We are a consumer brand that sells hobby toys through shops and online, and we have them made under contract. We want a ready-to-fly toy quadcopter with a live-view (FPV) camera for beginners; the transmitter, charger and phone holder are bought separately.

1. Volume is 100,000 a year. The craft with cell and camera should cost us no more than US$15 ex works.
2. It must fit within 340 x 340 mm with the propellers turning, and 80 mm in height.
3. Flying mass, camera included: 105 g.
4. It runs on one 3.7 V rechargeable cell and hovers for 0.11 h (about six and a half minutes) with the camera on. Our charger takes a keyed two-pole plug at 2.0 mm pitch.
5. Full throttle lifts at least 1.3 times the weight.
6. The camera sends 720p video over WiFi and records to a microSD card. It tilts by hand from level to at least 45 degrees down, and comes off without tools.
7. The owner changes the cell by hand, with the camera left on.
8. A blocked propeller must not burn out a motor or overload the wiring.
9. A 4 mm rod pushed from below must not reach the drive.
10. The owner can change a broken propeller with one small hand tool.
11. Provide sockets for plug-in propeller guards and landing skids, sold later and drawn to your positions. The craft must also fly and land without them.
12. Control is at 2.4 GHz over 50 m outdoors, to FCC Part 15 and the European radio directive.
13. Lights must tell front from rear in flight.
14. It should survive a 1 m fall onto a wooden floor without losing its cell.

The maker should be an ordinary toy contractor: circuit assembly, moulding, pad printing and final assembly in house, with outside suppliers for stampings, springs, die castings, turned and headed parts, small gears, motors, cells and packaging.

**Design reasoning**

## What each rotor has to do

The 105 g target is tight. Adding up the shells, drives, cell and camera gives an estimate nearer 120 g, so I size the loads for that. Each rotor then carries 0.120 x 9.81 / 4 = 0.29 N in hover.

The 340 mm square sets the rotors. With the axes 120 mm from the centre, neighbours stand 170 mm apart. Discs of 170 mm would just fill the square, but they would touch. I take 139 mm propellers: 170 + 139 = 309 mm overall, with 31 mm between discs. I estimate hover at 4,100 rpm and 3.8 mN m per rotor.

## Small motors, large propellers

The cost aim points to brushed coreless motors, each driven by one transistor. Four brushless motors would need four three-phase drivers. A 7 x 20 mm brushed motor gives about 3 mN m stalled, at 3.7 V / 0.85 ohm = 4.35 A.

Driving the propeller directly fails: it needs 3.8 mN m in hover, more than the motor's stall torque. A 55 mm propeller would suit the motor's speed, but the ideal power for a given lift goes as one over the diameter, so it would need 139 / 55 = 2.5 times the power. That loses the flight time.

One 7:1 spur stage solves it, with 9 and 63 teeth at module 0.3 and centres 10.83 mm apart.

- **Hover:** the motor gives 3.8 / 7 / 0.9 = 0.60 mN m. At 0.69 mN m per ampere that is 0.87 A, or 3.5 A for four.
- **Full throttle:** at 5,050 rpm the motor turns at 35,350 rpm, where it has 3 x (1 - 35,350 / 50,000) = 0.88 mN m left. Times 7 and 0.9, that is 5.5 mN m at the rotor. Hover torque scaled by speed squared asks for 3.8 x 1.52 = 5.8, so the two meet just below, near 5,000 rpm.
- **Lift:** (5,000 / 4,100)² = 1.5 times hover, with 3.7 V at the motor. For 1.3 times, at 4,675 rpm, it needs 2.4 V to turn and 1.0 V for its current, 3.4 V in all.

The camera, lamps and controller take another 0.4 A. So 3.9 A x 0.11 h = 0.43 Ah, and a 500 mAh cell leaves a small reserve.

## One drive, used four times

Each arm carries the same holder, motor, pinion, wheel, shaft and grille; only the propeller comes in two hands. That keeps the moulds few, which the cost aim needs.

The ABS holder fixes both axes in one moulding, so the gear centres don't depend on how two thin shells meet. Two bought bronze bushes, with flange seats 19.2 mm apart, carry a 2.96 mm steel shaft. Lift pulls the shaft's collar against the lower bush; at rest the propeller's hub sits on the upper one. The end float of 0.6 mm is enough for the moulded heights to stray.

The wheel is moulded in acetal, which runs dry against a hobbed brass pinion. The shaft is cold headed, because collar, hexagon and neck come from wire with little waste at 400,000 a year. The propeller sits on the hexagon, and one M1.6 screw tightens on the steel end of the shaft, so it can't crush the plastic hub.

A teardrop-shaped grille snaps up through the shell's floor onto the holder's plate. It closes the gear space and clamps the holder to the shell. Its widest slot is 2.7 mm.

## Thin shells that take a fall

The shells are the largest moulded surfaces, so their wall decides much of the mass. I choose polypropylene at 0.8 mm. It is about 14% lighter than ABS for the same wall (0.90 against 1.05 g/cm³), and it bends where ABS would crack. Lower shell, upper shell and four pod caps part at one level seam, and most of their ribs and bosses are drafted 0.7 degrees.

The door, holders, grilles and camera housing must spring or stay true, so they are ABS. Lenses are tinted PC, orange in front and green behind.

Twenty-two tapping screws close the body from below. Each cap has three 1.8 mm holes for guards, and each arm two 2.6 mm holes for skids.

## Cell and camera both want the middle

The cell is 25 x 42 x 8 mm and 15 g, and belongs at the centre. The camera case is 51 mm long. Placed ahead of the cell, it would reach 73 mm forward, while the body between the arms ends near 36 mm. So the camera hangs under the cell, on the battery door, and the door must open with it on.

A hinge at the door's front edge fails. The case reaches 6.1 mm ahead of that edge and hangs only 3.4 mm under the belly, so its nose would strike after about 30 degrees. I put the axis 9.1 mm ahead of the bay, 3 mm ahead of the case's nose. Two swan necks on the door arch over the bay's front edge to reach it, and the door opens 100 degrees.

The cell lies between moulded straps in a slot 8.8 mm high, which leaves a tenth for swelling. Without skids the craft lands on the camera. The door therefore bears on the shell's lip, strap and guides, and not on the cell.

The camera slides on from the front. A tongue enters a pocket in the door, two hooks hang on pegs, and two sprung jaws click behind them. The lens head turns on trunnions, with an O-ring squeezed 15% on each side for friction, from level to a sill at 60 degrees down.

## Keeping a blocked propeller harmless

Four stalled motors would draw 4 x 4.35 = 17 A through a battery plug good for 9 A. A shunt in the cell's return lets the controller hold the motors under 8 A together (8.4 A with the other loads), and stop them all when one draws over 3 A for 0.2 s. But with all four blocked, as when the craft lies upside down, each gets 8 / 4 = 2 A, and a single one blocked below 3 / 4.35 = 69% throttle also stays under 3 A. That stop then never acts, and just under 3 A heats a standing motor at 3² x 0.85 = 7.7 W.

So the controller must also look for the voltage that only a turning motor makes, which isn't in the model yet. Every 50 ms it is to switch each motor off for 0.5 ms, 1% of the time, and read it: 3.7 x 28,700 / 50,000 = 2.1 V in hover, and nothing from a standing motor. Less than 0.1 V for 0.3 s stops all four, at any current. By then the winding has taken 7.7 x 0.3 = 2.3 J; with an estimated 0.3 g of copper at 0.39 J/g K, that warms it by 20 K. At full throttle the first stop acts after 0.2 s; by then 4.35² x 0.85 x 0.2 = 3.2 J have warmed it by 27 K. Below a tenth of full throttle the motors are to stay off, so that one driven too weakly to start isn't taken for blocked.

The board is to have four layers, with ground and the cell's plus inside; the model doesn't show them yet. That costs more than two layers.

The slide switch carries only the 0.4 A of controller, lamps and camera. With it off, resistors hold the motor transistors off.

## Leads

Motor leads leave the top of each can under the cap's hood and run down the arm to the board's corner. Lamp leads follow them. The camera's three-wire lead is 115 mm long and lies loose round the case's tail, so the door can open with it plugged in. The control aerial is a 31 mm wire, a quarter wave at 2.4 GHz.

## Order of assembly and service

1. Lamp boards and lenses go into the lower shell.
2. Each drive is built on its holder and lowered in.
3. Sockets, switch and board follow, and the leads are soldered.
4. The door is hooked in wide open, and two washer-head screws shut its pins in.
5. Caps, then upper shell; the screws are driven from below, the last two past the open door.
6. Grilles, propellers, cell and camera.

The owner changes cells, propellers and camera. A motor change means taking off the pod cap and the upper shell, and soldering, which I accept at this price.

## Check against the brief

- **Volume and cost:** not costed; parts, labour and moulds must be priced against the US$15 before tooling. Brushed motors, shared arm pieces and moulding serve the aim.
- **Size:** met; 309 x 309 mm, and about 69 mm from camera to blades.
- **Mass, 105 g:** missed; estimated at 120 g. Losing 15 g would take a smaller, thinner body. Can you accept 120 g, for which lift and flight time are worked out?
- **Flight time:** 0.43 Ah needed of 0.50; to be tested. **Voltage and plug:** met.
- **Lift:** estimated at 1.5 times the weight at 3.7 V, but 1.3 times isn't shown until the voltage lost in cell, leads and transistors is worked out; to be tested.
- **Camera:** 720p, WiFi and card come with the bought module; tilt met, 0 to 60 degrees; removal by hand met, its force to be tested.
- **Cell change with camera on:** met; the door opens 100 degrees, though the camera then clears the shell by less than 1 mm, where the tolerances have still to be added up.
- **Blocked propeller:** not met as drawn. The current limit is provided, but below 3 A nothing stops a standing motor. With the voltage check added, it is stopped after 0.3 s at any current, less than 30 K warmer by the sums above. Each restart adds that heat again, so a wait between them must be set; to be tested.
- **4 mm rod:** met; the widest slot is 2.7 mm.
- **Propeller change:** met; one screw.
- **Guards and skids:** sockets met. Landing without skids: to be tested.
- **Radio range and approvals:** to be tested.
- **Lights:** met, orange and green.
- **1 m fall:** not shown. The door's catches let go at about 6 N at its end, so their hold against door, camera and cell at impact must be worked out; to be tested.
- **Maker:** met; moulding, circuit and final assembly in house, with shafts, pinions, motors and cells from outside.

Two weak spots come from my own choices. Without skids the craft stands on a case 30 mm wide, so it tips easily and the camera takes the landing; if it topples in the tests, the case needs wider feet. And the swan necks are slender: forced past the stop with about 9 N at its end, the door is likely to keep a small permanent bend. That stays open: the necks need a deeper arch or a stronger plastic.

design.py (build123d, millimetres) builds the pieces and their assembly, and ends with product, the parts list, where each made piece names the folder of its shop programs. Its other words: bodies: what moves as one, the first standing still; joins: how the copies of a body hold; joints: a tree, each at 0 in the pose drawn; after: joints that move first; holds_by: the pair that keeps a setting, or hand, or load; lifted: off the floor for this move; stops: copies that meet at the end of a range; couples: gears, screws, belts and cables; cables: drawn only; order: each copy with the way it comes from, and how far; show: about six seconds of the product at work; comes_out: pulls right out; limbs: a latch, tab or flap that bends as part of its piece; yearly: how many are made in a year; spec: the ratings, loads, sizes and flows of such a product; turn: leaves its place by turning; drives: what moves each axis; tools: tool points with their payload; balances: it walks, flies, swims or balances. Part 1 of 2:

FILE: design.py
"""Toy quadcopter with a WiFi camera, as it is flown without its plug-in guards and skids. The front is -y."""
import copy
import functools
import math
from itertools import accumulate

from build123d import *


# ---- Layout. Heights count from the seam between the shells; u runs out along an arm, v across it.
ARM = 120  # centre to rotor axis
ROTORS = {"front left": (-45, -1, 50), "rear left": (45, 1, 135), "rear right": (135, -1, 44), "front right": (225, 1, 144)}  # arm's bearing, sense of rotation, blade's bearing
WALL = 0.8  # of the polypropylene shells and caps
CASE_WALL, SMALL_WALL, COVER_WALL, HEAD_WALL = 0.9, 0.95, 1.1, 1.2  # ABS: camera case and ribs; motor holder; door and grille; lens head
DRAFT = math.tan(math.radians(0.7))
FIT = 0.1  # play on each side of a moulded seat
GAP = 0.15  # joint line round covers
MOTOR_PRESS, BUSH_PRESS, KNURL_BITE, PINION_PRESS, PLUG_PRESS = 0.08, 0.05, 0.09, 0.01, 0.03  # on the diameter
LEAD = 0.3  # lead-in chamfers

# ---- Skin: u, half width at the seam, how far the upper and the lower flank lean in
OUTLINE = [(25.8, 25.8, 9, 9.5), (31, 21.7, 8.6, 8.6), (38, 18.6, 7.8, 7), (47, 16.6, 8, 6.5), (56, 15.2, 8.6, 6.6), (65, 13.9, 9, 6.2), (76, 12.3, 9.2, 5), (87, 10.8, 8.6, 4),
           (96, 9.5, 7, 3.1), (101, 9.7, 6.3, 2.9), (106, 11.5, 5.6, 2.7), (113, 14.1, 4.8, 2.4), (120, 15.1, 4.4, 2.3), (127.5, 13.4, 4.2, 2.4), (133.9, 8, 4.1, 2.7), (136.7, 0, 4, 3)]
WAIST = math.hypot(*OUTLINE[0][:2])
CROWN, POD_TOP, POD_BOTTOM, BELLY = 20.8, 9, -7.5, -16.5
DECK = [(25, 18.9), (26, 18.4), (98, POD_TOP), (145, POD_TOP)]  # radius and height, from the rim of the round panel outward
KEEL = [(0, BELLY), (59, BELLY), (62.5, -13), (102, POD_BOTTOM), (145, POD_BOTTOM)]
FLANK = (6, 72, {1: 79, -1: 85})  # each flank is an elliptic arc: its angle at the seam, at the crease and at its end
CAP_SEAM, CAP_BAND = 87, (2.3, 1.03)  # the raised band at the cap's end: its width, and its size against the skin's
DART, DART_PEAK = [(30, 9), (30, -9), (82, 0)], (36.5, 1.6)  # the three-sided ridge on each arm: its corners; u and height of its peak
GILLS, GILL_L, GILL_BEARING, GILL_SILL = [(49.5 + 3.5 * k, 13.3 - 0.5 * k) for k in range(4)], 5.4, 112, 4.5  # vents in the upper flanks
POD_FLOOR = POD_BOTTOM + WALL

# ---- Tapping screws 1.4 and their bosses
SCREW, SCREW_LONG, SCREW_SHORT = 1.4, 6, 4
PILOT, CLEAR, HEAD_ROOM = 1.1, 1.6, 3.1
BOSS, SPIGOT, HEAD_SEAT = 3, 0.8, -2.5
ARM_SCREWS = [(81, 9, 90), (81, -9, -90)]  # u, v, bearing of the nearest wall
POD_SCREWS = [(103, 6.9, 110), (103, -6.9, -110), (133.3, 4, 25)]
REAR_SCREWS = [(9.3, 30), (-9.3, 30)]  # under the door
SKID_HOLES, SKID_HOLE, SKID_DIMPLE = (39.5, 46), 2.6, 56.5
VENTS = [(72, 8, 1.6), (68.6, 8.4, 2.6), (65, 8.9, 4), (61.2, 9.7, 5.4)]  # u, v, length
VENT, VENT_PANEL, PANEL_DEEP = 1.5, [(73.6, 6.9), (73.6, 9.1), (57.4, 12.9), (62.4, 6.6), (66, 6.9)], 0.3
RIBS = (38, 56)
GUARD_HOLES, GUARD_HOLE = [(120, 9.5), (120, -9.5), (133.4, 0)], 1.8

# ---- Drive: module 0.3, 9 to 63 teeth
MODULE, PINION_TEETH, GEAR_TEETH, SHIFT, BACKLASH = 0.3, 9, 63, 0.35, 0.07
CENTRES = MODULE * (PINION_TEETH + GEAR_TEETH) / 2 + 0.03  # 0.1 closer the teeth still run free, 0.1 wider they still overlap
RATIO = GEAR_TEETH / PINION_TEETH
MOTOR_D, MOTOR_L, MOTOR_END, MOTOR_SHAFT, MOTOR_SHAFT_L = 7, 20, 1.5, 1, 5.2
MOTOR_FACE, MOTOR_SEAT = POD_FLOOR + SMALL_WALL, 2.9
MOTOR_OHMS, CURRENT_LIMIT = 0.85, 8  # of a stalled motor; amperes that the controller allows the four together
PINION_L, PINION_BORE = 3.2, MOTOR_SHAFT - PINION_PRESS
PINION_PILOT = (1.05, 1.6)  # the wider half of its bore starts it square and halves the press
GEAR_Z, GEAR_FACE, GEAR_HUB, GEAR_HOLES = -10.4, 2.2, 5.4, (5, 5.6, 3.8)  # holes: count, radius, diameter
JOURNAL, SHAFT_Z, SHAFT_L, KNURL_D = 3, -11.4, 33.6, 3.1
SHAFT_D, SHAFT_TOP = JOURNAL - 0.04, SHAFT_Z + SHAFT_L
SHAFT_HEX, SHAFT_HEX_L, SHAFT_NECK, SHAFT_NECK_L, HUB_PLAY = 2.5, 2.4, 2.4, 1, 0.05  # the propeller's seat
SHOULDER = SHAFT_TOP - SHAFT_NECK_L - SHAFT_HEX_L
PROP_SCREW, PROP_SCREW_L, TAP_DRILL, TAP_DEPTH = 1.6, 3, 1.25, 4
BUSH_D, BUSH_L, BUSH_FLANGE = 4.5, 2.5, (5.5, 0.5)
END_FLOAT = 0.6  # of a rotor, between the shaft's collar and the propeller's hub; tube, flanges, shaft and hub stray by 0.4 together
THRUST_D, THRUST_Z = 4.6, (GEAR_Z + GEAR_FACE, POD_FLOOR - BUSH_FLANGE[1] - END_FLOAT / 2)  # the collar stops the gear's press and takes the lift to the lower bush
GEAR_HUB_Z = SHAFT_Z + 0.2
PLATE_R, PLATE_LOBE, LEDGE = 10.95, 4.85, 0.75  # the holder's plate and the shell's ledge under it
TUBE_TOP, SLEEVE_TOP, WING_TOP = 12.5, 11, 2
TAIL_U, TAIL_Z, TAIL_W, TAIL_PEG = 90, 0.5, 4.6, 1.6
TOWER_R, TOWER_TOP, TOWER_FRONT = 6.6, 19, 2.4

# ---- Grille
GRILLE_R, GRILLE_LOBE, GRILLE_Z, COLLAR_Z = 13.3, 5.7, -13.6, -11.6
COLLAR_R = 12.6  # inside the collar that the grille sits on
GRILLE_SLOTS, SPOKE, GRILLE_DIMPLE = ((3.2, 5.9), (9, 11)), 2.4, -14
GRILLE_HOOKS, HOOK_W, BARB, BARB_RAMP = (45, 113, -45, -113), 3, 0.5, 0.3

# ---- Propeller
PROP_R, PROP_Z, PITCH, TWIST_R, CAMBER = 69.5, 30.3, 92, 14, 0.012
BLADE = [(5, -5.7), (13.2, -12.4), (PROP_R, -5.6), (PROP_R, 5.8), (10, 7.2)]  # trailing edge out, leading edge back
BLADE_ROOT, BLADE_TIP, TIP_R = 1.3, 0.85, 3.5
HUB_D, HUB_Z, HUB_TOP, HUB_BORE, HUB_HOLE = 6.2, TUBE_TOP + BUSH_FLANGE[1] + END_FLOAT / 2, 31.8, 3.9, SHAFT_NECK + FIT

# ---- Lamps
LENS_U, LENS_L, LENS_W, LENS_H, LENS_WALL, LENS_SUNK, LENS_HOOK = 82, 35.6, 12, 3.2, 1.08, 0.9, 5.5
LENS_SLOPE = (KEEL[3][1] - KEEL[2][1]) / (KEEL[3][0] - KEEL[2][0])
LENS_Z = KEEL[2][1] + LENS_SLOPE * (LENS_U - KEEL[2][0]) + LENS_SUNK
LENS_TILT = Rot(0, -math.degrees(math.atan(LENS_SLOPE)), 0)
STRIP_L, STRIP_W, STRIP_T = 26, 4.4, 0.8
STRIP_PADS, STRIP_HOLE, STRIP_PIPS = [(-11.3, 0.95), (-11.3, -0.95)], 0.6, (-8.2, 11)

# ---- Battery bay and door
BAY_X, BAY_FRONT, BAY_REAR, BAY_ROOF = 14.7, -15.4, 21.4, -4.4
CELL, CELL_FRONT, CELL_PLAY, CELL_SLOT = (25, 42, 8), -22, 0.3, 8.8  # pouch 752540 in its wrap with its protection board; the slot lets it swell by a tenth
CELL_Z, CELL_SIDE = BAY_ROOF - CELL_SLOT, CELL[0] / 2 + CELL_PLAY
STRAPS, LOW_STRAP, STRAP_RAMP = [(-11.2, -7.2), (8.7, 12.5)], (2.5, 8.3), (2.6, 0.9)  # the low strap's ramp: length and drop
GUIDES = [(8.7, 12.3), (17.9, 22.5)]  # wedges on the bay's walls, which centre the cell and carry the door
DOOR_X, DOOR_FLOOR, DOOR_REST = BAY_X - GAP - FIT, BELLY + COVER_WALL, CELL_Z - WALL
HINGE_Y, HINGE_Z, DOOR_SWING = -24.5, -12.5, 100  # the axis lies ahead of the camera's nose, so that the door opens fully with the camera on
HINGE_PIN, PIN_END, NOTCH_END = 2.4, 16, -9.6  # the pins go in through the notches at the bay's front corners
SWAN_R, SWAN_LEG, SWAN_KNEE, SWAN_T = (10.2, 15.6), (-4.9, 0.6), 8.2, 1.65  # the door's swan necks: radii, the leg's faces and its widest place from the axis, thickness
SWAN_ROOM = 0.4  # between a neck's arch and the front strap
EYE_TOP = HINGE_Z + HINGE_PIN / 2
HINGE_SCREW, HINGE_PILOT, HINGE_WASHER = 1.7, 1.35, (6, 0.5)  # a washer-head screw closes the cradle over each pin
HINGE_SCREW_X, HINGE_SCREW_Z = PIN_END + 1.8, EYE_TOP + FIT
LATCH_Y, LATCH_W, LATCH_T, LATCH_Z, LATCH_BARB, LATCH_RAMP = 15, 4, 1.15, -7.6, 0.6, 0.4
LATCH_SLOT = (LATCH_Y - LATCH_W / 2 - 0.4, LATCH_Y + LATCH_W / 2 + 0.4)
HOOD, HOOD_Y = (6.7, 14.2, 3.3), -8.5  # half width, length, depth
PEGS, PEG_D, PEG_END = [(9.6, 19.5), (-9.6, 19.5)], 3, -19.7
PEG_HOLE = (1.1, 1.4)
TOE_W, TOE_L, TOE_TOP, TOE_POINT, HEEL = 2.2, 3.9, -18.6, 1, 1  # each peg's pointed toe, on which the camera hangs, and the heel for its jaw
NAIL_NOTCH = (8, 1.6)

# ---- Electrics
BOARD, BOARD_T, BOARD_Y, BOARD_Z, BOARD_HOLES = 32, 1, 3.5, BAY_ROOF + 4, 26
MOTOR_PADS, LAMP_PADS = [(14.4, 8.9), (14.4, 6.4)], [(9.2, 14.6), (7.2, 14.6)]  # plus and minus, mirrored to each corner
BATTERY_PADS, SWITCH_PADS = [(-1.7, 13.9), (1.7, 13.9)], [(-4.7, 14.6), (4.7, 14.6)]
CAMERA_PADS, AERIAL_PAD = [(14.6, 2), (14.6, 0), (14.6, -2)], (0, -14.6)
WHIP_D, WHIP_BEARING, WHIP_UP, WHIP_OUT = 0.6, -20, 8, 24  # its two legs together are a quarter wave at 2.4 GHz
PAD_HOLES = {"motor": 0.9, "lamp": 0.7, "battery": 1.3, "signal": 0.7}
SWITCH, SWITCH_Y, SWITCH_THROW, LEVER, TERMINAL_L, TERMINAL_PITCH = (8.6, 3.6, 3.7), 33, 2, (1.5, 5), 3.5, 2.5
POWER_SOCKET, POWER_PLUG, POWER_AT = (6, 4.4, 6), (4.8, 3.2, 9.5), (0, 24.6)  # 2 poles at 2.0
CAMERA_SOCKET, CAMERA_PLUG, CAMERA_AT = (3.4, 5.6, 4.2), (2.4, 4.2, 5.5), (17.6, -3.8)  # 3 poles at 1.25
PLUG_RIM = (0.6, 0.8)  # by which fingernails pull a plug: how far it stands out, and its thickness

# ---- Camera; its own heights count from the seam of its case
CAM_Z, CAM_DOWN, CAM_UP = -26.4, 8.6, 6.5
CAM_PLAN = [(10.6, -21.5), (15.2, -12), (15.2, 27.5)]
CAM_TAIL, CAM_TAPER, CAM_EDGE = 29.5, 5, 1.5
CAM_SLOTS = [(4, -6.4, 5.4, 1.9, 90), (7.9, -6.4, 5.4, 1.5, 90), (5.7, 0.6, 7, 1.7, 0), (7.2, 8.9, 8.6, 2.9, 90), (7.4, 21.3, 5.4, 2.7, -8)]  # x, y, length, width, bearing
SCALLOP_RIBS = range(-1, 16, 2)
CAM_SCREWS, CAM_SCREW_SEAT = [(11.2, -8), (-11.2, -8), (0, 24.6)], 2.2
CAM_BOARD, CAM_BOARD_Y, CAM_BOARD_Z = (26, 37, 0.8), 8.2, -0.8
HEAD, HEAD_BACK, HEAD_Y, HEAD_TILT, NOSE, TRUNNION = (16.4, 10, 7.5), 2, -17.3, 25, (9, 1.6), 3
CHEEK, CHEEK_T = HEAD[0] / 2 + 0.2, 1.6
HEAD_DOWN, HEAD_SILL = 60, (HEAD_Y + 1.8, -6.6)  # the lens tilts from level down to a sill, and its nose stays above the case's floor
RING_CORD, RING_GAP = 1, 0.85  # O-ring 3 x 1 on each trunnion, squeezed 15% between head and cheek
AERIAL_X, AERIAL_D, AERIAL_Y, CLIP_Y = -18.4, 4.4, (-11, 20, 29), (8, 14)
SQUEEZE, CLIP_FLATS = 0.25, 3.1  # the clip squeezes the aerial's sleeve flat, so that it can't turn
TIP_D, TIP_L, TIP_BEARING = 0.4, 14, 35  # the aerial's bare end
LEAD_D, LEAD_Y, LEAD_TOP, COAX_Y = 0.8, 16.4, 3.7, 19
LEAD_SAG, LEAD_RISE = 9, 4  # the lead's slack: it is 115 long
TONGUE, TONGUE_T, TONGUE_Y, TONGUE_Z, TONGUE_POINT = 5, 1.7, (-12.6, -3.5), -18.35, (2.2, 1.1)  # the point's length, and how far it falls back
FORK_H, FORK_WALL = 3.1, 1.1
JAW_ROOT, JAW_T, JAW_H, DETENT, JAW_RAMP, JAW_PRELOAD = 11.7, 1.4, 2.6, 0.6, 60, 0.04  # the sprung jaws behind the pegs' heels

SEAM = CAM_DOWN - CAM_Z  # the seam's height above the floor
UP = (Align.CENTER, Align.CENTER, Align.MIN)
DOWN = (Align.CENTER, Align.CENTER, Align.MAX)
ARMS = [Rot(0, 0, bearing) for bearing, _, _ in ROTORS.values()]
BOARD_SCREWS = [(i * BOARD_HOLES / 2, j * BOARD_HOLES / 2) for i in (1, -1) for j in (1, -1)]


# ---------------------------------------------------------------- features that many pieces use
def block(x0, x1, y0, y1, z0, z1):
    return Solid.make_box(abs(x1 - x0), abs(y1 - y0), abs(z1 - z0), Plane((min(x0, x1), min(y0, y1), min(z0, z1))))


def post(x, y, d, root, tip, draft=DRAFT):
    """A round boss or core pin, d across at its tip and drafted toward its root."""
    plane, high = Plane((x, y, root), x_dir=(1, 0, 0), z_dir=(0, 0, tip - root)), abs(tip - root)
    return Solid.make_cone(d / 2 + draft * high, d / 2, high, plane) if draft else Solid.make_cylinder(d / 2, high, plane)


def lead_in(x, y, d, z, way):
    """The chamfer at the mouth, at z, of a hole that runs that way along z."""
    return post(x, y, d - 0.1, z - way * 0.1, z + way * (LEAD + 0.05), 1)


def rib(x0, x1, y0, y1, root, tip):
    """A wall or steel blade with these sizes at its tip, drafted toward its root."""
    (x0, x1), (y0, y1) = sorted((x0, x1)), sorted((y0, y1))
    ends = [(DRAFT * abs(tip - root), root), (0, tip)]
    return Solid.make_loft([Wire.make_polygon([(x0 - e, y0 - e, z), (x1 + e, y0 - e, z), (x1 + e, y1 + e, z), (x0 - e, y1 + e, z)]) for e, z in ends], ruled=True)


def drop(r, lobe, z0, z1, draft=0.0):
    """The teardrop round a rotor axis and its motor, from z0, where it has these radii, to z1, where draft has narrowed it."""
    lean = math.asin((r - lobe) / CENTRES)
    nx, ny, wires = -math.sin(lean), math.cos(lean), []
    for less, z in ((0, z0), (draft * abs(z1 - z0), z1)):
        a, b = r - less, lobe - less
        p = [(a * nx, -a * ny, z), (a, 0, z), (a * nx, a * ny, z), (b * nx - CENTRES, b * ny, z), (-b - CENTRES, 0, z), (b * nx - CENTRES, -b * ny, z)]
        wires.append(Wire([Edge.make_three_point_arc(*p[:3]), Edge.make_line(p[2], p[3]), Edge.make_three_point_arc(*p[3:]), Edge.make_line(p[5], p[0])]))
    return Solid.make_loft(wires, ruled=True) if draft else Solid.extrude(Face(wires[0]), (0, 0, z1 - z0))


def hook(high, wide, thick, barb=BARB, ramp=BARB_RAMP, sunk=0.5):
    """A snap arm on z = 0 whose barb points to +x. From that height it catches on a ramp, which takes up tolerance and lets go under a firm pull."""
    lean, tip = DRAFT * (high + sunk), high + ramp + 1.2
    with BuildPart() as arm:
        with BuildSketch(Plane.XZ):
            Polygon((-thick - lean, -sunk), (-lean, -sunk), (0, high), (barb, high + ramp), (barb, high + ramp + 0.2), (-0.15, tip), (-thick + (tip - high) * DRAFT, tip), align=None)
        extrude(amount=wide, both=True)
        add(rib(-3, 3, -wide / 2, wide / 2, -sunk, tip), mode=Mode.INTERSECT)
    return arm.part


def height(profile, r):
    (r0, z0), (r1, z1) = next((pair for pair in zip(profile, profile[1:]) if r <= pair[1][0]), profile[-2:])
    return z0 + (z1 - z0) * (r - r0) / (r1 - r0)


# ---------------------------------------------------------------- the skin
def flank_line(side, angle, wall):
    """From the tip of the arm on +x through the waist to the tip of the next: points at one angle of the flank's arc, wall inside the skin, and their run."""
    rows = OUTLINE[::-1] + [(v, u, a, b) for u, v, a, b in OUTLINE[1:]]
    seam = [Vector(u, v) for u, v, _, _ in rows]
    ways = [Vector(0, 1), *(((q - p).normalized() + (r - q).normalized()).normalized() for p, q, r in zip(seam, seam[1:], seam[2:])), Vector(-1, 0)]
    first, crease, t = map(math.radians, (*FLANK[:2], angle))
    points = []
    for p, way, row in zip(seam, ways, rows):
        inward, lean = Vector(-way.Y, way.X), row[2 if side > 0 else 3]
        r = (p + inward * lean).length
        high = height(DECK, r) if side > 0 else -height([*KEEL[:2], (76, height(KEEL, 76)), *KEEL[3:]], r)
        a, b = lean / (math.cos(first) - math.cos(crease)), high / (math.sin(crease) - math.sin(first))
        normal = Vector(b * math.cos(t), -a * math.sin(t)).normalized() * wall
        z = b * (math.sin(t) - math.sin(first)) + normal.Y if angle > FLANK[0] else -0.2 * wall
        points.append(p + inward * (a * (math.cos(first) - math.cos(t)) + normal.X) + Vector(0, 0, side * z))
    return points, [0, *accumulate((q - p).length for p, q in zip(seam, seam[1:]))]


@functools.cache
def skin(side, wall=0.0):
    """The body above (1) or below (-1) the seam as one solid, with an arm on +x: lofted flanks under a turned deck. With wall, the room inside it."""
    def rail(points, run):
        pace = 1.05 * math.dist(tuple(points[0])[:2], tuple(points[1])[:2]) / run[1]
        return Edge.make_spline(points, [(0, pace, 0), (-pace, 0, 0)], parameters=run, scale=False)

    lines = [flank_line(side, FLANK[0] + (FLANK[2][side] - FLANK[0]) * k / 6, wall) for k in range(7)]
    rails, lid = [rail(*line) for line in lines], rail([Vector(p.X, p.Y, side * 30) for p in lines[-1][0]], lines[-1][1])
    all_round = lambda shape: [shape.rotate(Axis.Z, 90 * k) for k in range(4)]
    flanks = Solid(Shell([*all_round(Shell.make_loft([Wire([e]) for e in rails]).face()), *all_round(Face.make_surface_from_curves(rails[-1], lid)),
                          Face(Wire(all_round(rails[0]))), Face(Wire(all_round(lid)))])).fix()
    with BuildPart() as body:
        with BuildSketch(Plane.XZ.rotated((0, 0, 90))) as section:
            with BuildLine():
                half = (DECK if side > 0 else KEEL[1:]) + [(KEEL[-1][0], -5 * side)]
                Polyline(*half, *[(-r, z) for r, z in half[::-1]])
                ThreePointArc((-half[0][0], half[0][1]), (0, CROWN), half[0]) if side > 0 else Line((-half[0][0], BELLY), half[0])
            make_face()
            if side < 0:
                fillet([c for c in section.vertices() if abs(c.X) < 70], 2.5)
            if wall:
                offset(amount=-wall, kind=Kind.INTERSECTION)
            split(bisect_by=Plane.YZ)
        revolve(axis=Axis.Z)
        add(flanks, mode=Mode.INTERSECT)
    return body.part


def prism(points, z0, z1):
    return Solid.extrude(Face(Wire.make_polygon([(x, y, z0) for x, y in points])), (0, 0, z1 - z0))


def side_prism(points, x0, x1):
    """An outline in y and z, drawn across from x0 to x1."""
    return Solid.extrude(Face(Wire.make_polygon([(x0, y, z) for y, z in points])), (x1 - x0, 0, 0))


def both_sides(*shapes):
    return [side for shape in shapes for side in (shape, shape.mirror(Plane.YZ))]


def quarter(z0=-40, z1=40):
    """The share of the body that belongs to the arm on +x."""
    return prism([(0, 0), (85, -85), (170, 0), (85, 85)], z0, z1)


def four(shape):
    return [copy.deepcopy(shape).move(arm) for arm in ARMS]


def tied_boss(u, v, bearing, d, root, tip):
    """A boss that runs on into the wall beside it."""
    with BuildPart() as boss:
        with BuildSketch(Plane.XY.offset(root)):
            with Locations(Pos(u, v) * Rot(0, 0, bearing) * Pos(3, 0)):
                SlotCenterToCenter(6, d + 2 * DRAFT * abs(tip - root))
        extrude(amount=abs(tip - root), dir=(0, 0, math.copysign(1, tip - root)), taper=math.degrees(math.atan(DRAFT)))
    return boss.part


def counterbore(x, y):
    return post(x, y, HEAD_ROOM, BELLY, HEAD_SEAT)


def boss_seat(x, y):
    """The clearance hole, and the seat that locates the boss above."""
    return [post(x, y, CLEAR, 0, HEAD_SEAT, 0), post(x, y, BOSS + FIT, 0.5, -SPIGOT, 0), lead_in(x, y, BOSS + FIT, 0, -1)]


def lens_pad(length, width, z0, z1):
    """An oblong on the slope of the lens, drawn along z."""
    with BuildPart() as pad:
        with BuildSketch(Plane(Pos(LENS_U, 0, LENS_Z + z0) * LENS_TILT)):
            SlotOverall(length, width)
        extrude(amount=z1 - z0, dir=(0, 0, 1))
    return pad.part


LENS_END = LENS_L / 2 / math.hypot(1, LENS_SLOPE) + 0.1  # where the hooks of a lens bear
LENS_PLACE = Pos(LENS_U, 0, LENS_Z)


# ---------------------------------------------------------------- shells: each is an outer body less the room in it
def lens_ends():
    return [(way, LENS_U + way * (LENS_END + FIT), LENS_Z + way * LENS_END * LENS_SLOPE) for way in (1, -1)]


def vent_panels(body, margin):
    """The layer of body that is sunk round the vents."""
    with BuildPart() as panels:
        with BuildSketch(Plane.XY.offset(BELLY - 1)) as plan:
            Polygon(*VENT_PANEL, align=None)
            fillet(plan.vertices(), 0.6)
            if margin:
                offset(amount=margin)
            mirror(about=Plane.XZ)
        extrude(amount=-BELLY - 3)
        add(body.moved(Pos(0, 0, PANEL_DEEP)), mode=Mode.SUBTRACT)
    return panels.part


def standing_up():
    """The peg for the motor holder's tail and two tabs that line up the upper shell"""
    u, half, *_ = next(row for row in OUTLINE if row[0] == RIBS[0])
    return [post(TAIL_U, 0, TAIL_PEG, -0.5, TAIL_Z + 1.4, 0), post(TAIL_U, 0, BOSS - 0.2, -0.5, TAIL_Z, 0),
            *(block(u - WALL / 2, u + WALL / 2, way * (half - 2.4), way * (half - WALL - 0.4), -0.5, 1.5) for way in (1, -1))]


@functools.cache
def arm_room():
    """The room in one quarter of the lower shell, with its ribs, bosses and lamp seat"""
    with BuildPart() as fittings:
        for u, half, _, lean in (row for row in OUTLINE if row[0] in RIBS):
            add(rib(u - WALL / 2, u + WALL / 2, -half - 1, half + 1, BELLY, 0))
            with BuildSketch(Plane.YZ.offset(u)):
                Polygon((2.4 - half, 0), (lean - half + 0.5, BELLY + 3), (half - lean - 0.5, BELLY + 3), (half - 2.4, 0), align=None)
            extrude(amount=1, both=True, mode=Mode.SUBTRACT)
        add([*(post(u, 0, SKID_HOLE + 2 * WALL, BELLY, BELLY + 5) for u in SKID_HOLES), post(SKID_DIMPLE, 0, 3.4, BELLY, BELLY + 1.6, 0),
             lens_pad(LENS_L + 2 * (GAP + WALL), LENS_W + 2 * (GAP + WALL), -1.5, WALL + FIT), post(TAIL_U, 0, BOSS - 0.2, LENS_Z, 0)])
        with Locations(LENS_PLACE * LENS_TILT):
            Box(STRIP_L + 2 * (FIT + WALL), STRIP_W + 2 * (FIT + WALL), STRIP_T + WALL, align=UP)
        add([*(rib(u, u + way * (WALL + 0.2), -2.6, 2.6, z, z + LENS_HOOK) for way, u, z in lens_ends()), *standing_up(),
             *(tied_boss(u, v, bearing, HEAD_ROOM + 2 * WALL, -12, 0) for u, v, bearing in ARM_SCREWS + POD_SCREWS)])
    with BuildPart() as room:
        add(skin(-1, WALL) & quarter())
        add(vent_panels(room.part, 0.5), mode=Mode.SUBTRACT)
        add(fittings.part, mode=Mode.SUBTRACT)
        add([solid for u, v, _ in ARM_SCREWS + POD_SCREWS for solid in boss_seat(u, v)])
    return room.part


@functools.cache
def arm_outside():
    """One quarter of the lower shell as it looks from below."""
    with BuildPart() as openings:
        add([*(counterbore(u, v) for u, v, _ in ARM_SCREWS + POD_SCREWS), *(post(u, 0, SKID_HOLE, BELLY - 1, BELLY + 4) for u in SKID_HOLES), post(SKID_DIMPLE, 0, 1.5, BELLY - 1, BELLY + 0.6, 0)])
        with BuildSketch(Plane.XY.offset(BELLY - 1)):
            for u, v, length in VENTS:
                with Locations(Pos(u, v) * Rot(0, 0, -52), Pos(u, -v) * Rot(0, 0, 52)):
                    SlotOverall(length, VENT)
        extrude(amount=-BELLY - 2)
        add(lens_pad(LENS_L + 2 * GAP, LENS_W + 2 * GAP, -4, 0))
        with Locations(LENS_PLACE * LENS_TILT):
            with Locations((0, 0, STRIP_T)):
                Box(STRIP_L + 2 * FIT, STRIP_W + 2 * FIT, 2, align=DOWN)
            with Locations((STRIP_PADS[0][0], 0)):
                Box(2.6, STRIP_W - 0.8, 2.5, align=UP)
        add([block(u, u - way * (LENS_WALL + 0.75), -HOOK_W / 2 - 0.3, HOOK_W / 2 + 0.3, z - 1, z + 2) for way, u, z in lens_ends()])
        with Locations((ARM, 0)):
            add(drop(COLLAR_R, COLLAR_R - GRILLE_R + GRILLE_LOBE, COLLAR_Z - 1, POD_BOTTOM, DRAFT))
            add(drop(PLATE_R - LEDGE, PLATE_LOBE - LEDGE, POD_BOTTOM - 1, POD_FLOOR + 1))
            with Locations(*[Rot(0, 0, a) for a in GRILLE_HOOKS]):
                add(block(PLATE_R - 2, COLLAR_R - 0.1, -HOOK_W / 2 - 0.2, HOOK_W / 2 + 0.2, POD_BOTTOM - 1, POD_FLOOR + 1))
    with BuildPart() as arm:
        add(skin(-1) & quarter())
        add(vent_panels(arm.part, 0), mode=Mode.SUBTRACT)
        add([drop(COLLAR_R + WALL + 0.1, COLLAR_R + WALL + 0.1 - GRILLE_R + GRILLE_LOBE, POD_BOTTOM + 2, COLLAR_Z, DRAFT).moved(Pos(ARM, 0)), *standing_up()])
        add(openings.part, mode=Mode.SUBTRACT)
    return arm.part


def pocket(at, size, z0, z1, wall=0.0):
    (x, y), (w, d, _), more = at, size, FIT + wall
    return block(x - w / 2 - more, x + w / 2 + more, y - d / 2 - more, y + d / 2 + more, z0, z1)


def over_strap():
    """The shaft over the lower strap, which cuts the bay's side walls down to it, and the ramp that lifts the cell's nose."""
    rear, (run, fall) = LOW_STRAP[1], STRAP_RAMP
    ramp = side_prism([(rear - run, CELL_Z), (rear - 0.4, CELL_Z - fall + 0.1), (rear, CELL_Z - fall - 0.3), (rear, CELL_Z)], -CELL_SIDE, CELL_SIDE)
    return [rib(-BAY_X - WALL - 0.2, BAY_X + WALL + 0.2, *LOW_STRAP, 0, CELL_Z), ramp]


def low_strap():
    rear, (run, fall) = LOW_STRAP[1], STRAP_RAMP
    return [block(-BAY_X - 1, BAY_X + 1, *LOW_STRAP, DOOR_REST, CELL_Z), side_prism([(rear - run, DOOR_REST), (rear, DOOR_REST - fall), (rear, DOOR_REST)], -CELL_SIDE, CELL_SIDE)]


def cell_guide(front, rear):
    """A wedge on the bay's wall: its ramp centres the cell, and the door bears on its foot, so that a landing passes the cell by."""
    with BuildPart() as guide:
        with BuildSketch(Plane.XY.offset(DOOR_REST)):
            Polygon((CELL_SIDE + 0.1, front + 0.1), (BAY_X + 0.3, front + 0.1), (BAY_X + 0.3, rear), (CELL_SIDE + 0.1, front + 0.8), align=None)
        extrude(amount=BAY_ROOF + WALL - DOOR_REST, taper=-math.degrees(math.atan(DRAFT)))
    return guide.part


def front_lip(top):
    """The lip on which the door's front edge bears, or all that lies over it up to top."""
    return rib(0.6 - CELL_SIDE, CELL_SIDE - 0.6, BAY_FRONT - 1, BAY_FRONT + 1.8, top, DOOR_FLOOR + FIT)


ON_HINGE = Pos(0, HINGE_Y, HINGE_Z)


def hinge_seats():
    """A cradle for each hinge pin, with the boss of the screw that closes it; their walls, which run from the shell's front to the bay's; and the bead on which the open door's legs stop."""
    root, out, seat = BELLY + WALL / 2, PIN_END + GAP, HINGE_PIN / 2 + FIT
    with BuildPart() as cradle:
        add([block(DOOR_X + 2 * FIT, out + WALL / 2, HINGE_Y - seat - WALL, HINGE_Y + seat + WALL, root, HINGE_Z), block(DOOR_X + 2 * FIT, out + WALL / 2, HINGE_Y - seat - WALL, HINGE_Y - seat, root, EYE_TOP)])
        with BuildSketch(Plane.YZ.offset(BAY_X - 1)):
            with Locations((HINGE_Y, HINGE_Z)):
                Circle(seat)
        extrude(amount=3, mode=Mode.SUBTRACT)
    with BuildPart() as wall:
        add(post(HINGE_SCREW_X, HINGE_Y, 2 * HINGE_SCREW, root, HINGE_SCREW_Z))
        split(bisect_by=Plane.YZ.offset(out + WALL / 2))
        add([rib(out + 0.1, out + 0.1 + WALL, -WAIST - 6, NOTCH_END + WALL, BELLY, HINGE_SCREW_Z) & skin(-1, WALL / 2).moved(ARMS[0]),
             rib(BAY_X + 0.3, out + WALL, NOTCH_END + 0.1, NOTCH_END + WALL + 0.1, root, HINGE_SCREW_Z)])
        add([post(HINGE_SCREW_X, HINGE_Y, HINGE_PILOT, 0, BELLY + WALL, 0), lead_in(HINGE_SCREW_X, HINGE_Y, HINGE_PILOT, HINGE_SCREW_Z, -1)], mode=Mode.SUBTRACT)
    with BuildPart() as bead:
        add(block(-out - WALL / 2, out + WALL / 2, BAY_FRONT - 1.7, BAY_FRONT, root, CELL_Z - 0.3))
        split(bisect_by=Plane(ON_HINGE * Rot(-DOOR_SWING, 0, 0) * Pos(0, SWAN_LEG[1]) * Plane((0, 0, 0), z_dir=(0, 1, -DRAFT)).location))
    return [*both_sides(cradle.part, wall.part), bead.part]


def swan_relief():
    """The corner that the front strap gives up where a swan neck swings past it."""
    with BuildPart() as relief:
        with BuildSketch(Plane.YZ.offset(DOOR_X - SWAN_T - SWAN_ROOM) * Pos(HINGE_Y, HINGE_Z)):
            Circle(SWAN_R[1] + SWAN_ROOM)
        extrude(amount=SWAN_T + SWAN_ROOM + BAY_X - DOOR_X)
        add(block(0, BAY_X, STRAPS[0][0] - 0.5, 0, BAY_ROOF, 0), mode=Mode.INTERSECT)
    return relief.part


def socket_clips():
    """Two square-barbed clips hold each socket on its shelf against the plug's push. Each comes with the window through which its barb is moulded"""
    seats = [(POWER_AT, BAY_ROOF + WALL, 0, POWER_SOCKET[0], POWER_SOCKET[2], 3), (CAMERA_AT, BELLY + WALL, 90, CAMERA_SOCKET[1], CAMERA_SOCKET[2], 2)]
    for (x, y), shelf, bearing, across, high, wide in seats:
        under = high + GAP
        with BuildPart() as clip:
            add(rib(-WALL - 0.2, BARB, -wide / 2, wide / 2, -WALL / 2, under + 1.4))
            chamfer(clip.edges().group_by(Axis.Z)[-1].sort_by(Axis.X)[-1], 0.9)
        window = rib(0, BARB + 0.4, -wide / 2 - GAP, wide / 2 + GAP, -WALL - 1, under)
        for turn in (bearing, bearing + 180):
            place = Pos(x, y, shelf) * Rot(0, 0, turn) * Pos(-across / 2 - FIT, 0)
            yield clip.part.moved(place), window.moved(place)


@functools.cache
def bay_fittings():
    """The battery bay as a block, with the board's bosses and the seats of sockets and switch"""
    top, floor, cheek, side = BAY_ROOF + WALL, BELLY + WALL, SWITCH[0] / 2 + GAP, CELL[0] / 2
    front, back = CELL_FRONT - CELL_PLAY, SWITCH_Y - SWITCH[1] / 2 - GAP
    with BuildPart() as bay:
        add([rib(-BAY_X - WALL, BAY_X + WALL, STRAPS[0][0], WAIST + 6, BELLY, top), pocket(POWER_AT, POWER_SOCKET, BAY_ROOF, top + 2.5, WALL),
             *(post(x, y, HEAD_ROOM + 2 * WALL, BAY_ROOF, 0) for x, y in REAR_SCREWS), *(rib(way * (cheek - 0.5), way * (cheek + 0.7), back - 0.3, WAIST + 1, BAY_ROOF, 0) for way in (1, -1))])
        add(skin(-1, WALL / 2).moved(ARMS[0]), mode=Mode.INTERSECT)
        add([*(post(x, BOARD_Y + y, BOSS + 0.2, BAY_ROOF, BOARD_Z) for x, y in BOARD_SCREWS), pocket(CAMERA_AT, CAMERA_SOCKET, floor - 0.4, floor + 1.2, WALL),
             rib(-side, side, front - WALL, front, floor - 0.4, CELL_Z + 4), *hinge_seats(), front_lip(DOOR_FLOOR + FIT + WALL)])
        # the returns of the cell's front stop keep the door's legs from springing inward; the cell's nose climbs two ramped rests
        add(both_sides(rib(side - WALL, side, HINGE_Y - 2.5, front - 0.35, floor - 0.4, EYE_TOP),
                       side_prism([(front - 0.35, floor - 0.4), (BAY_FRONT - 0.5, floor - 0.4), (BAY_FRONT - 0.5, floor + 1.1), (BAY_FRONT - 3.5, CELL_Z), (front - 0.35, CELL_Z)], 6, 6 + WALL)))
        for way in (1, -1):
            add([rib(way * cheek, way * (cheek + 1), back - 0.5, SWITCH_Y + 1.2, BAY_ROOF + 0.5, 2.5), rib(way * 3.3, way * 7.2, back - WALL, back, BAY_ROOF + 0.4, 2.5)])
        add([*over_strap(), pocket(POWER_AT, POWER_SOCKET, top, 0), pocket(CAMERA_AT, CAMERA_SOCKET, floor, 0), *(solid for x, y in REAR_SCREWS for solid in boss_seat(x, y)),
             *(post(x, BOARD_Y + y, PILOT, 0, BAY_ROOF + 0.5, 0) for x, y in BOARD_SCREWS),
             *(rib(way * (BAY_X - 0.1), way * (BAY_X + 1.5), *LATCH_SLOT, 0, LATCH_Z) for way in (1, -1))], mode=Mode.SUBTRACT)
        add([clip for clip, _ in socket_clips()])
    return bay.part


@functools.cache
def bay_openings():
    """The door's opening, which leaves the straps and the rear shelf, with the notches for hinge pins and catches and the holes round it."""
    with BuildPart() as openings:
        add(rib(-BAY_X, BAY_X, BAY_FRONT + 0.1, WAIST + 8, BELLY - 1, BAY_ROOF))
        with BuildSketch(Plane.XY.offset(BAY_ROOF)):
            for y0, y1, half in ((STRAPS[0][1], STRAPS[1][0], BAY_X), (STRAPS[1][1], BAY_REAR, (BOARD_HOLES - BOSS) / 2 - 0.3)):
                with Locations((0, (y0 + y1) / 2)):
                    Rectangle(2 * half, y1 - y0)
        extrude(amount=WALL)
        add([*over_strap(), *low_strap(), *both_sides(*(cell_guide(*ends) for ends in GUIDES)), front_lip(0)], mode=Mode.SUBTRACT)
        add(both_sides(rib(BAY_X - 0.5, PIN_END + GAP - 0.05, BAY_FRONT + 0.1, NOTCH_END - 0.1, BELLY - 1, EYE_TOP + 2), rib(BAY_X - 0.5, BAY_X + 1.3, *LATCH_SLOT, BELLY - 1, LATCH_Z - 2.8)))
        add([pocket(POWER_AT, POWER_PLUG, BAY_ROOF - 1, BAY_ROOF + WALL), pocket(CAMERA_AT, CAMERA_PLUG, BELLY - 1, BELLY + WALL), *(counterbore(x, y) for x, y in REAR_SCREWS),
             *(window for _, window in socket_clips()), *both_sides(swan_relief())])
    return openings.part


@functools.cache
def make_lower_shell():
    with BuildPart() as arm:
        add(arm_outside())
        add(arm_room(), mode=Mode.SUBTRACT)
    with BuildPart() as shell:
        add(four(arm.part))
        add(bay_fittings())
        add(bay_openings(), mode=Mode.SUBTRACT)
    return shell.part


def pilots(places, depth):
    return [solid for x, y, *_ in places for solid in (post(x, y, PILOT, -SPIGOT - 0.5, depth, 0), lead_in(x, y, PILOT, -SPIGOT, 1))]


def spigots(places):
    return [post(x, y, BOSS - FIT, 0.5, -SPIGOT, 0) for x, y, *_ in places]


def dart(sunk):
    """The ridge on an arm, so far under the skin; its faces run on into the deck."""
    peak = Vector(DART_PEAK[0], 0, height(DECK, DART_PEAK[0]) + DART_PEAK[1] - sunk)
    foot = [peak + (Vector(u, v, height(DECK, math.hypot(u, v)) - sunk) - peak) * 1.2 for u, v in DART]
    return Solid.make_loft([Wire.make_polygon(foot), Vertex(*peak)], ruled=True)


def gills():
    with BuildPart() as vents:
        with BuildSketch(Plane.XY.offset(GILL_SILL)):
            with Locations(*[Pos(u, way * v) * Rot(0, 0, way * GILL_BEARING) for u, v in GILLS for way in (1, -1)]):
                SlotOverall(GILL_L, VENT - 0.1)
        extrude(amount=CROWN - GILL_SILL, taper=-math.degrees(math.atan(DRAFT)))
    return vents.part


@functools.cache
def upper_shell_bodies():
    reach, notch = HEAD_SEAT + SCREW_LONG + 0.7, (SWITCH_THROW + LEVER[0]) / 2 + 0.3
    feet = [*(s for foot in spigots(ARM_SCREWS) for s in four(foot)), *spigots(REAR_SCREWS)]
    with BuildPart() as room:
        add(skin(1, WALL).moved(ARMS[0]))
        add(four(dart(WALL + 0.02)))
        # bosses, and the rib that holds the switch down
        add([*four(block(CAP_SEAM + 3, 150, -20, 20, -1, 20)), *(s for u, v, bearing in ARM_SCREWS for s in four(tied_boss(u, v, bearing, BOSS, 12, -0.5))),
             *(post(x, y, BOSS, CROWN, -0.5) for x, y in REAR_SCREWS), rib(-WALL / 2, WALL / 2, SWITCH_Y - 1.5, WAIST, CROWN, SWITCH[2] + FIT)], mode=Mode.SUBTRACT)
        add([*(s for pilot in pilots(ARM_SCREWS, reach) for s in four(pilot)), *pilots(REAR_SCREWS, reach), block(-notch, notch, WAIST - 2, WAIST + 1, -1, (SWITCH[2] + LEVER[0]) / 2 + 0.3)])
    with BuildPart() as outside:
        add(skin(1).moved(ARMS[0]))
        add(four(dart(0)))
        add([*four(rib(CAP_SEAM - GAP / 2 + 0.1, 150, -20, 20, 20, -1)), *four(gills())], mode=Mode.SUBTRACT)
        add(feet)
    return outside.part, room.part


def hollowed(outside, room):
    with BuildPart() as shell:
        add(outside)
        add(room, mode=Mode.SUBTRACT)
    return shell.part


@functools.cache
def make_upper_shell():
    return hollowed(*upper_shell_bodies())


def tower(wall):
    """The hood over the motor's end and the ridge over its leads, wall inside their skin."""
    u = ARM - CENTRES
    with BuildPart() as hood:
        with BuildSketch(Plane.XY.offset(POD_TOP - 3.5)):
            with Locations((u + 5, 0)):
                SlotCenterToCenter(10, 2 * (TOWER_R + 0.25 - wall))
        extrude(amount=TOWER_TOP - wall - POD_TOP + 3.5, taper=1)
        fillet(hood.edges().group_by(Axis.Z)[-1], 1.2 - wall)
        split(bisect_by=Plane((u + TOWER_FRONT, 0, TOWER_TOP), z_dir=(-1, 0, -0.05)))
        add(Solid.make_cone(1.9 - wall, 3.7 - wall, 14, Plane((u - 18.5, 0, POD_TOP - 1.3), x_dir=(0, 0, -1), z_dir=(1, 0, 0.1))))
    return hood.part


@functools.cache
def pod_cap_bodies():
    start = CAP_SEAM + GAP / 2
    with BuildPart() as room:
        add(skin(1, WALL) & block(start + 0.3, 150, -20, 20, -1, 30))
        add([tower(WALL), drop(HUB_D / 2 + 0.7, TOWER_R - WALL - 0.3, POD_TOP - 2, POD_TOP + 0.1).moved(Pos(ARM, 0)),
             *(rib(TOWER_R - 2, TOWER_R + 0.7, -1, 1, POD_TOP - 4, POD_TOP + 4).moved(Pos(ARM - CENTRES, 0) * Rot(0, 0, a)) for a in (112, -112))])
        arch = room.faces().sort_by(Axis.X)[0]
        add([*(tied_boss(u, v, bearing, BOSS, 12, -0.5) for u, v, bearing in POD_SCREWS), block(start, start + WALL + 0.3, -20, 20, -1, 30),
             *(tied_boss(u, v, math.degrees(math.atan2(v, u - ARM)), GUARD_HOLE + 2 * WALL, 12, WING_TOP) for u, v in GUARD_HOLES)], mode=Mode.SUBTRACT)
        # two ribs keep the motor in its seat
        add([rib(-WALL / 2, WALL / 2, way * 2.2, way * 8, TOWER_TOP, MOTOR_FACE + MOTOR_L + 0.25).moved(Pos(ARM - CENTRES, 0)) for way in (1, -1)], mode=Mode.SUBTRACT)
        add([Solid.extrude(arch.scale(0.89, about=(start + 0.3, 0, 0)).moved(Pos(-4, 0)), (6, 0, 0)), *pilots(POD_SCREWS, HEAD_SEAT + SCREW_LONG + 0.7)])
    with BuildPart() as outside:
        add(skin(1) & rib(start, 150, -20, 20, -1, 30).moved(Pos(0.25, 0)))
        lip = Solid.extrude(arch.scale(0.995, about=(start + 0.3, 0, 0)).moved(Pos(-2.3, 0)), (3, 0, 0)) & block(80, 95, -20, 20, 0, 20)  # goes under the upper shell
        band = (skin(1) & rib(start + 0.5, start + CAP_BAND[0], -20, 20, -1, 12)).scale(CAP_BAND[1], about=(start, 0, 0))
        add([tower(0), lip, band, *spigots(POD_SCREWS)])
        add([post(u, v, GUARD_HOLE, POD_TOP + 1, WING_TOP + WALL) for u, v in GUARD_HOLES], mode=Mode.SUBTRACT)
    return outside.part, room.part


@functools.cache
def make_pod_cap():
    return hollowed(*pod_cap_bodies())


def hood(wall):
    """The pocket under the door that takes the camera's tongue."""
    a, b, c = (size - wall for size in HOOD)
    with BuildPart() as dome:
        for k in range(8):
            turn = math.radians(11.5 * k)
            with BuildSketch(Plane.XZ.offset(-HOOD_Y - b * math.sin(turn))):
                with Locations((0, BELLY)):
                    Ellipse(a * math.cos(turn), c * math.cos(turn))
        loft()
    return dome.part


@functools.cache
def door_bodies():
    """The door's share of the skin."""
    return (skin(-1).moved(ARMS[0]) & rib(-DOOR_X, DOOR_X, BAY_FRONT - 1, WAIST + 8, BAY_ROOF - GAP, BELLY - 1),
            skin(-1, COVER_WALL).moved(ARMS[0]) & block(-BAY_X - 1, BAY_X + 1, BAY_FRONT - 2, WAIST + 8, BELLY, BAY_ROOF - GAP))


def swan_slab():
    """The drafted slice, beside the cell, in which a swan neck and the door's side rib lie."""
    top = HINGE_Z + SWAN_R[1] + 1
    lean = math.tan(math.radians(0.55)) * (top - BELLY)
    return Solid.extrude(Face(Wire.make_polygon([(x, HINGE_Y - 6, z) for x, z in ((DOOR_X - SWAN_T, BELLY), (DOOR_X, BELLY), (DOOR_X - lean, top), (DOOR_X - SWAN_T + lean, top))])), (0, 60, 0))

def swan_neck():
    """From the hinge pin a leg rises, arches over the front edge of the bay and runs out into the door's side rib"""
    (inner, outer), (front, rear), pin = SWAN_R, SWAN_LEG, HINGE_PIN / 2
    floor, rest, foot = DOOR_FLOOR - 0.5 - HINGE_Z, DOOR_REST - FIT - HINGE_Z, -pin - 0.3
    with BuildPart() as neck:
        with BuildSketch(Plane.YZ * Pos(HINGE_Y, HINGE_Z)) as side:
            Circle(outer)
            Circle(inner, mode=Mode.SUBTRACT)
            Polygon((front, foot), (rear + DRAFT * foot, foot), (rear + DRAFT * (inner + 1), inner + 1), (front, inner + 1), align=None)
            Polygon((pin, foot), (pin, 0), (outer, 0), (outer, outer), (front + 0.15, outer), (front, SWAN_KNEE), (-pin - 0.5, 0), (-pin - 0.5, foot + 0.7), (0.2 - pin, foot), align=None, mode=Mode.INTERSECT)
            fillet(side.vertices().sort_by_distance((rear, inner))[0], 0.6)
            # the side rib, which bears on the low strap's ends and the cell's guides, and leaves the catch free
            Polygon((inner, 0), (inner + 0.05, floor), (LATCH_SLOT[0] - 0.6 - HINGE_Y, floor), (LATCH_SLOT[0] - 0.6 - HINGE_Y, rest), (LOW_STRAP[0] - 0.6 - HINGE_Y, rest), (outer - 1, 3), (inner + 1, 3), align=None)
            with Locations((LATCH_SLOT[1] + 0.6 - HINGE_Y, floor)):
                Rectangle(GUIDES[1][1] + 0.9 - LATCH_SLOT[1], rest - floor, align=Align.MIN)
        extrude(amount=BAY_X)
        add(swan_slab(), mode=Mode.INTERSECT)
        with BuildSketch(Plane.YZ.offset(DOOR_X - FIT)):
            with Locations((HINGE_Y, HINGE_Z)):
                Circle(pin)
        extrude(amount=PIN_END - DOOR_X + FIT)
        chamfer(neck.edges().sort_by(Axis.X)[-1], 0.2)
    return neck.part


def camera_peg(x, y):
    """A peg with a pointed toe in front and a square heel on its outer side."""
    tip = y - TOE_L
    with BuildPart() as peg:
        add(prism([(x - TOE_W / 2, y), (x - TOE_W / 2, tip + TOE_POINT), (x - 0.45, tip), (x + 0.45, tip), (x + TOE_W / 2, tip + TOE_POINT), (x + TOE_W / 2, y)], PEG_END, TOE_TOP))
        add(side_prism([(tip, TOE_TOP - 0.6), (tip + TOE_POINT, TOE_TOP), (tip, TOE_TOP)], x - TOE_W, x + TOE_W), mode=Mode.SUBTRACT)
        add([post(x, y, PEG_D, DOOR_FLOOR, PEG_END, 0), block(x, x + PEG_D / 2, y, y + HEEL, PEG_END, DOOR_FLOOR)])
        add(post(x, y, PEG_HOLE[0], PEG_END, PEG_END + PEG_HOLE[1], 0), mode=Mode.SUBTRACT)
    return peg.part


@functools.cache
def make_battery_door():
    half, floor, stop = DOOR_X, DOOR_FLOOR, CELL_FRONT + CELL[1] + CELL_PLAY
    with BuildPart() as door:
        add(hollowed(*door_bodies()))
        with BuildSketch(Plane.YZ):  # the front edge follows the swing
            with Locations((HINGE_Y, HINGE_Z)):
                Circle(SWAN_R[0])
        extrude(amount=BAY_X, both=True, mode=Mode.SUBTRACT)
        add(both_sides(block(half - SWAN_T, BAY_X, BAY_FRONT - 1, HINGE_Y + SWAN_R[0] + 0.1, BELLY - 1, floor + 1)), mode=Mode.SUBTRACT)
        add(hood(0) & block(-half, half, BAY_FRONT, BAY_REAR, BELLY - 5, BELLY + 0.5))
        with BuildSketch(Plane.XY.offset(BELLY)):
            add(Plane.XY.offset(BELLY).to_local_coords((hood(COVER_WALL) & block(-half, half, BAY_FRONT, BAY_REAR, BELLY - 5, BELLY)).faces().sort_by(Axis.Z)[-1]))
        extrude(amount=2, dir=(0, 0, 1), mode=Mode.SUBTRACT)
        add(hood(COVER_WALL), mode=Mode.SUBTRACT)
        add([*(block(x - TOE_W / 2 - FIT, x + TOE_W / 2 + FIT, y - TOE_L - FIT, y - 0.5, BELLY - 0.5, floor + 0.5) for x, y in PEGS),
             block(-NAIL_NOTCH[0] / 2, NAIL_NOTCH[0] / 2, BAY_REAR, WAIST + 8, BAY_ROOF - NAIL_NOTCH[1], 0)], mode=Mode.SUBTRACT)
        add(both_sides(camera_peg(*PEGS[0]), swan_neck()))
        # a rib behind each catch bridges the gap in the side rib
        add(both_sides(block(half - SWAN_T + FIT - CASE_WALL, half - SWAN_T + FIT, GUIDES[0][0] + FIT, GUIDES[1][1], floor - 0.5, DOOR_REST - FIT)))
        # the two catches, and the wall that stops the cell with its flat face and carries the pegs' load to the side ribs
        for way in (1, -1):
            with Locations(Pos(way * (BAY_X - 0.05), LATCH_Y, floor) * Rot(0, 0, 90 - 90 * way)):
                add(hook(LATCH_Z - floor, LATCH_W, LATCH_T, LATCH_BARB, LATCH_RAMP))
        add([rib(0.1 - CELL[0] / 2, CELL[0] / 2 - 0.1, stop + 0.05, stop + 0.05 + CASE_WALL, floor - 0.5, CELL_Z + 3), block(0.5 - half, half - 0.5, stop + 0.05, stop + 0.05 + CASE_WALL, floor - 0.5, DOOR_REST - FIT)])
    return door.part


# ---------------------------------------------------------------- drive
@functools.cache
def make_motor_holder():
    tail, sleeve, tube = TAIL_U - ARM, MOTOR_D + 0.3 + 2 * SMALL_WALL, BUSH_D + 2 * SMALL_WALL
    back = -CENTRES - PLATE_LOBE - 0.3
    with BuildPart() as holder:
        add(drop(PLATE_R, PLATE_LOBE, POD_FLOOR, MOTOR_FACE))
        add(drop(PLATE_R - LEDGE - FIT, PLATE_LOBE - LEDGE - FIT, POD_BOTTOM, POD_FLOOR))
        add(drop(PLATE_R - LEDGE - FIT - CASE_WALL, PLATE_LOBE - LEDGE - FIT - CASE_WALL, POD_BOTTOM, POD_FLOOR), mode=Mode.SUBTRACT)
        add([post(0, 0, tube, MOTOR_FACE, TUBE_TOP), post(-CENTRES, 0, sleeve, MOTOR_FACE, SLEEVE_TOP)])
        for way in (1, -1):
            with Locations(Pos(0, way * 2.2) * Rot(0, 0, -way * 6)):
                add(rib(-CENTRES + 1, -1, -CASE_WALL / 2, CASE_WALL / 2, MOTOR_FACE, SLEEVE_TOP))
        add(rib(-CASE_WALL / 2, CASE_WALL / 2, 0.5 - PLATE_R, PLATE_R - 0.5, MOTOR_FACE, WING_TOP))
        # the tail, a channel for the leads that sits on the shell's peg
        add(rib(back, -CENTRES, 0.1 - TAIL_W / 2, TAIL_W / 2 - 0.1, TAIL_Z, POD_FLOOR))
        add(block(tail - 2.3, -CENTRES, -TAIL_W / 2, TAIL_W / 2, TAIL_Z, TAIL_Z + 2.8))
        add(block(tail - 3, -CENTRES - sleeve / 2, CASE_WALL - TAIL_W / 2, TAIL_W / 2 - CASE_WALL, TAIL_Z + CASE_WALL, TAIL_Z + 3), mode=Mode.SUBTRACT)
        with BuildSketch(Plane.XY.offset(POD_FLOOR)) as window:
            Circle(PLATE_R - 2.8)
            Circle(tube / 2 + 1.2, mode=Mode.SUBTRACT)
            split(bisect_by=Plane.YZ.offset(1.5))
            fillet(window.vertices(), 0.8)
        extrude(amount=SMALL_WALL, mode=Mode.SUBTRACT)
        add([post(tail, 0, TAIL_PEG + 2 * FIT, 0, 2, 0), post(-CENTRES, 0, 4.2, POD_BOTTOM, 0, 0),
             post(-CENTRES, 0, MOTOR_D - MOTOR_PRESS, MOTOR_FACE + MOTOR_SEAT, MOTOR_FACE, 0), post(-CENTRES, 0, MOTOR_D - MOTOR_PRESS, SLEEVE_TOP + 1, MOTOR_FACE + MOTOR_SEAT),
             post(0, 0, BUSH_D - BUSH_PRESS, POD_BOTTOM, POD_FLOOR + BUSH_L + 0.2, 0), post(0, 0, BUSH_D - BUSH_PRESS, TUBE_TOP, TUBE_TOP - BUSH_L - 0.2, 0), post(0, 0, BUSH_D - 0.5, TUBE_TOP, POD_FLOOR),
             lead_in(0, 0, BUSH_D - 0.1, TUBE_TOP, -1), lead_in(0, 0, BUSH_D - 0.1, POD_FLOOR, 1)], mode=Mode.SUBTRACT)
        add(rib(-CENTRES - 2, -CENTRES + 0.6, -6, 6, SLEEVE_TOP + 1, TAIL_Z + 2.8), mode=Mode.SUBTRACT)
    return holder.part


def teeth(count, shift, backlash):
    """An involute wheel's outline, 20 degrees, with a tooth on +x."""
    pitch, angle = MODULE * count / 2, math.radians(20)
    base, tip, root = pitch * math.cos(angle), pitch + MODULE * (1 + shift), pitch - MODULE * (1.25 - shift)
    involute = lambda r: math.tan(a := math.acos(min(base / r, 1))) - a
    half = lambda r: (MODULE * (math.pi / 2 + 2 * shift * math.tan(angle)) - backlash) / (2 * pitch) + involute(pitch) - involute(r)
    at = lambda r, a: (r * math.cos(a), r * math.sin(a))
    low, step, edges = max(base, root), 2 * math.pi / count, []
    for a in (k * step for k in range(count)):
        for way in (-1, 1):
            edges.append(Edge.make_three_point_arc(*(at(r, a + way * half(r)) for r in (low, (low + tip) / 2, tip))))
            if root < low:
                edges.append(Edge.make_line(at(root, a + way * half(low)), at(low, a + way * half(low))))
        edges += [Edge.make_line(at(tip, a - half(tip)), at(tip, a + half(tip))), Edge.make_line(at(root, a + half(low)), at(root, a + step - half(low)))]
    return Face(Wire(edges))


@functools.cache
def make_main_gear():
    count, radius, hole = GEAR_HOLES
    web = 0.9
    with BuildPart() as gear:
        with BuildSketch():
            add(teeth(GEAR_TEETH, -SHIFT, BACKLASH))
        extrude(amount=GEAR_FACE)
        add(post(0, 0, MODULE * (GEAR_TEETH + 2 - 2 * SHIFT) - 2 * LEAD, 0, GEAR_FACE, 1), mode=Mode.INTERSECT)  # the teeth's ends slide into mesh
        with BuildSketch(Plane.XY, Plane.XY.offset((GEAR_FACE + web) / 2)):
            Circle(MODULE * GEAR_TEETH / 2 - 1.4)
        extrude(amount=(GEAR_FACE - web) / 2, mode=Mode.SUBTRACT)
        add(post(0, 0, GEAR_HUB, GEAR_HUB_Z - GEAR_Z, GEAR_FACE, 0))
        with PolarLocations(radius, count):
            Hole(hole / 2)
        Hole((KNURL_D - KNURL_BITE) / 2)
        add(lead_in(0, 0, KNURL_D - KNURL_BITE, GEAR_FACE, -1), mode=Mode.SUBTRACT)
    return gear.part


def make_pinion():
    with BuildPart() as pinion:
        with BuildSketch():
            add(teeth(PINION_TEETH, SHIFT, 0))
            Circle(PINION_BORE / 2, mode=Mode.SUBTRACT)
        extrude(amount=PINION_L)
        add(post(0, 0, MODULE * (PINION_TEETH + 2 + 2 * SHIFT) - 2 * LEAD, PINION_L, 0, 1), mode=Mode.INTERSECT)
        with Locations((0, 0, PINION_L)):
            CounterSinkHole(PINION_PILOT[0] / 2, PINION_PILOT[0] / 2 + GAP, PINION_PILOT[1], 90)
    return pinion.part


def make_rotor_shaft():
    """Knurled into the gear up to a collar. The propeller is centred on the journal and driven by a hexagon; its screw tightens on the end of the neck, steel on steel"""
    under, over = (z - SHAFT_Z for z in THRUST_Z)
    with BuildPart() as shaft:
        Cylinder(SHAFT_D / 2, SHOULDER - SHAFT_Z, align=UP)
        Cylinder(KNURL_D / 2, under, align=UP)
        chamfer(shaft.edges().sort_by(Axis.Z)[0], LEAD)
        add(post(0, 0, THRUST_D, under, over, 0))
        with BuildSketch(Plane.XY.offset(SHOULDER - SHAFT_Z)):
            RegularPolygon(SHAFT_HEX / 2, 6, major_radius=False)
        extrude(amount=SHAFT_HEX_L)
        with Locations((0, 0, SHAFT_L)):
            Cylinder(SHAFT_NECK / 2, SHAFT_NECK_L, align=DOWN)
            Hole(PROP_SCREW / 2, TAP_DEPTH)
            Hole(TAP_DRILL / 2, TAP_DEPTH + 1)
    return shaft.part


def make_bush():
    with BuildPart() as bush:
        Cylinder(BUSH_D / 2, BUSH_L, align=DOWN)
        chamfer(bush.edges().sort_by(Axis.Z)[0], 0.2)
        Cylinder(BUSH_FLANGE[0] / 2, BUSH_FLANGE[1], align=UP)
        Hole(JOURNAL / 2)
    return bush.part
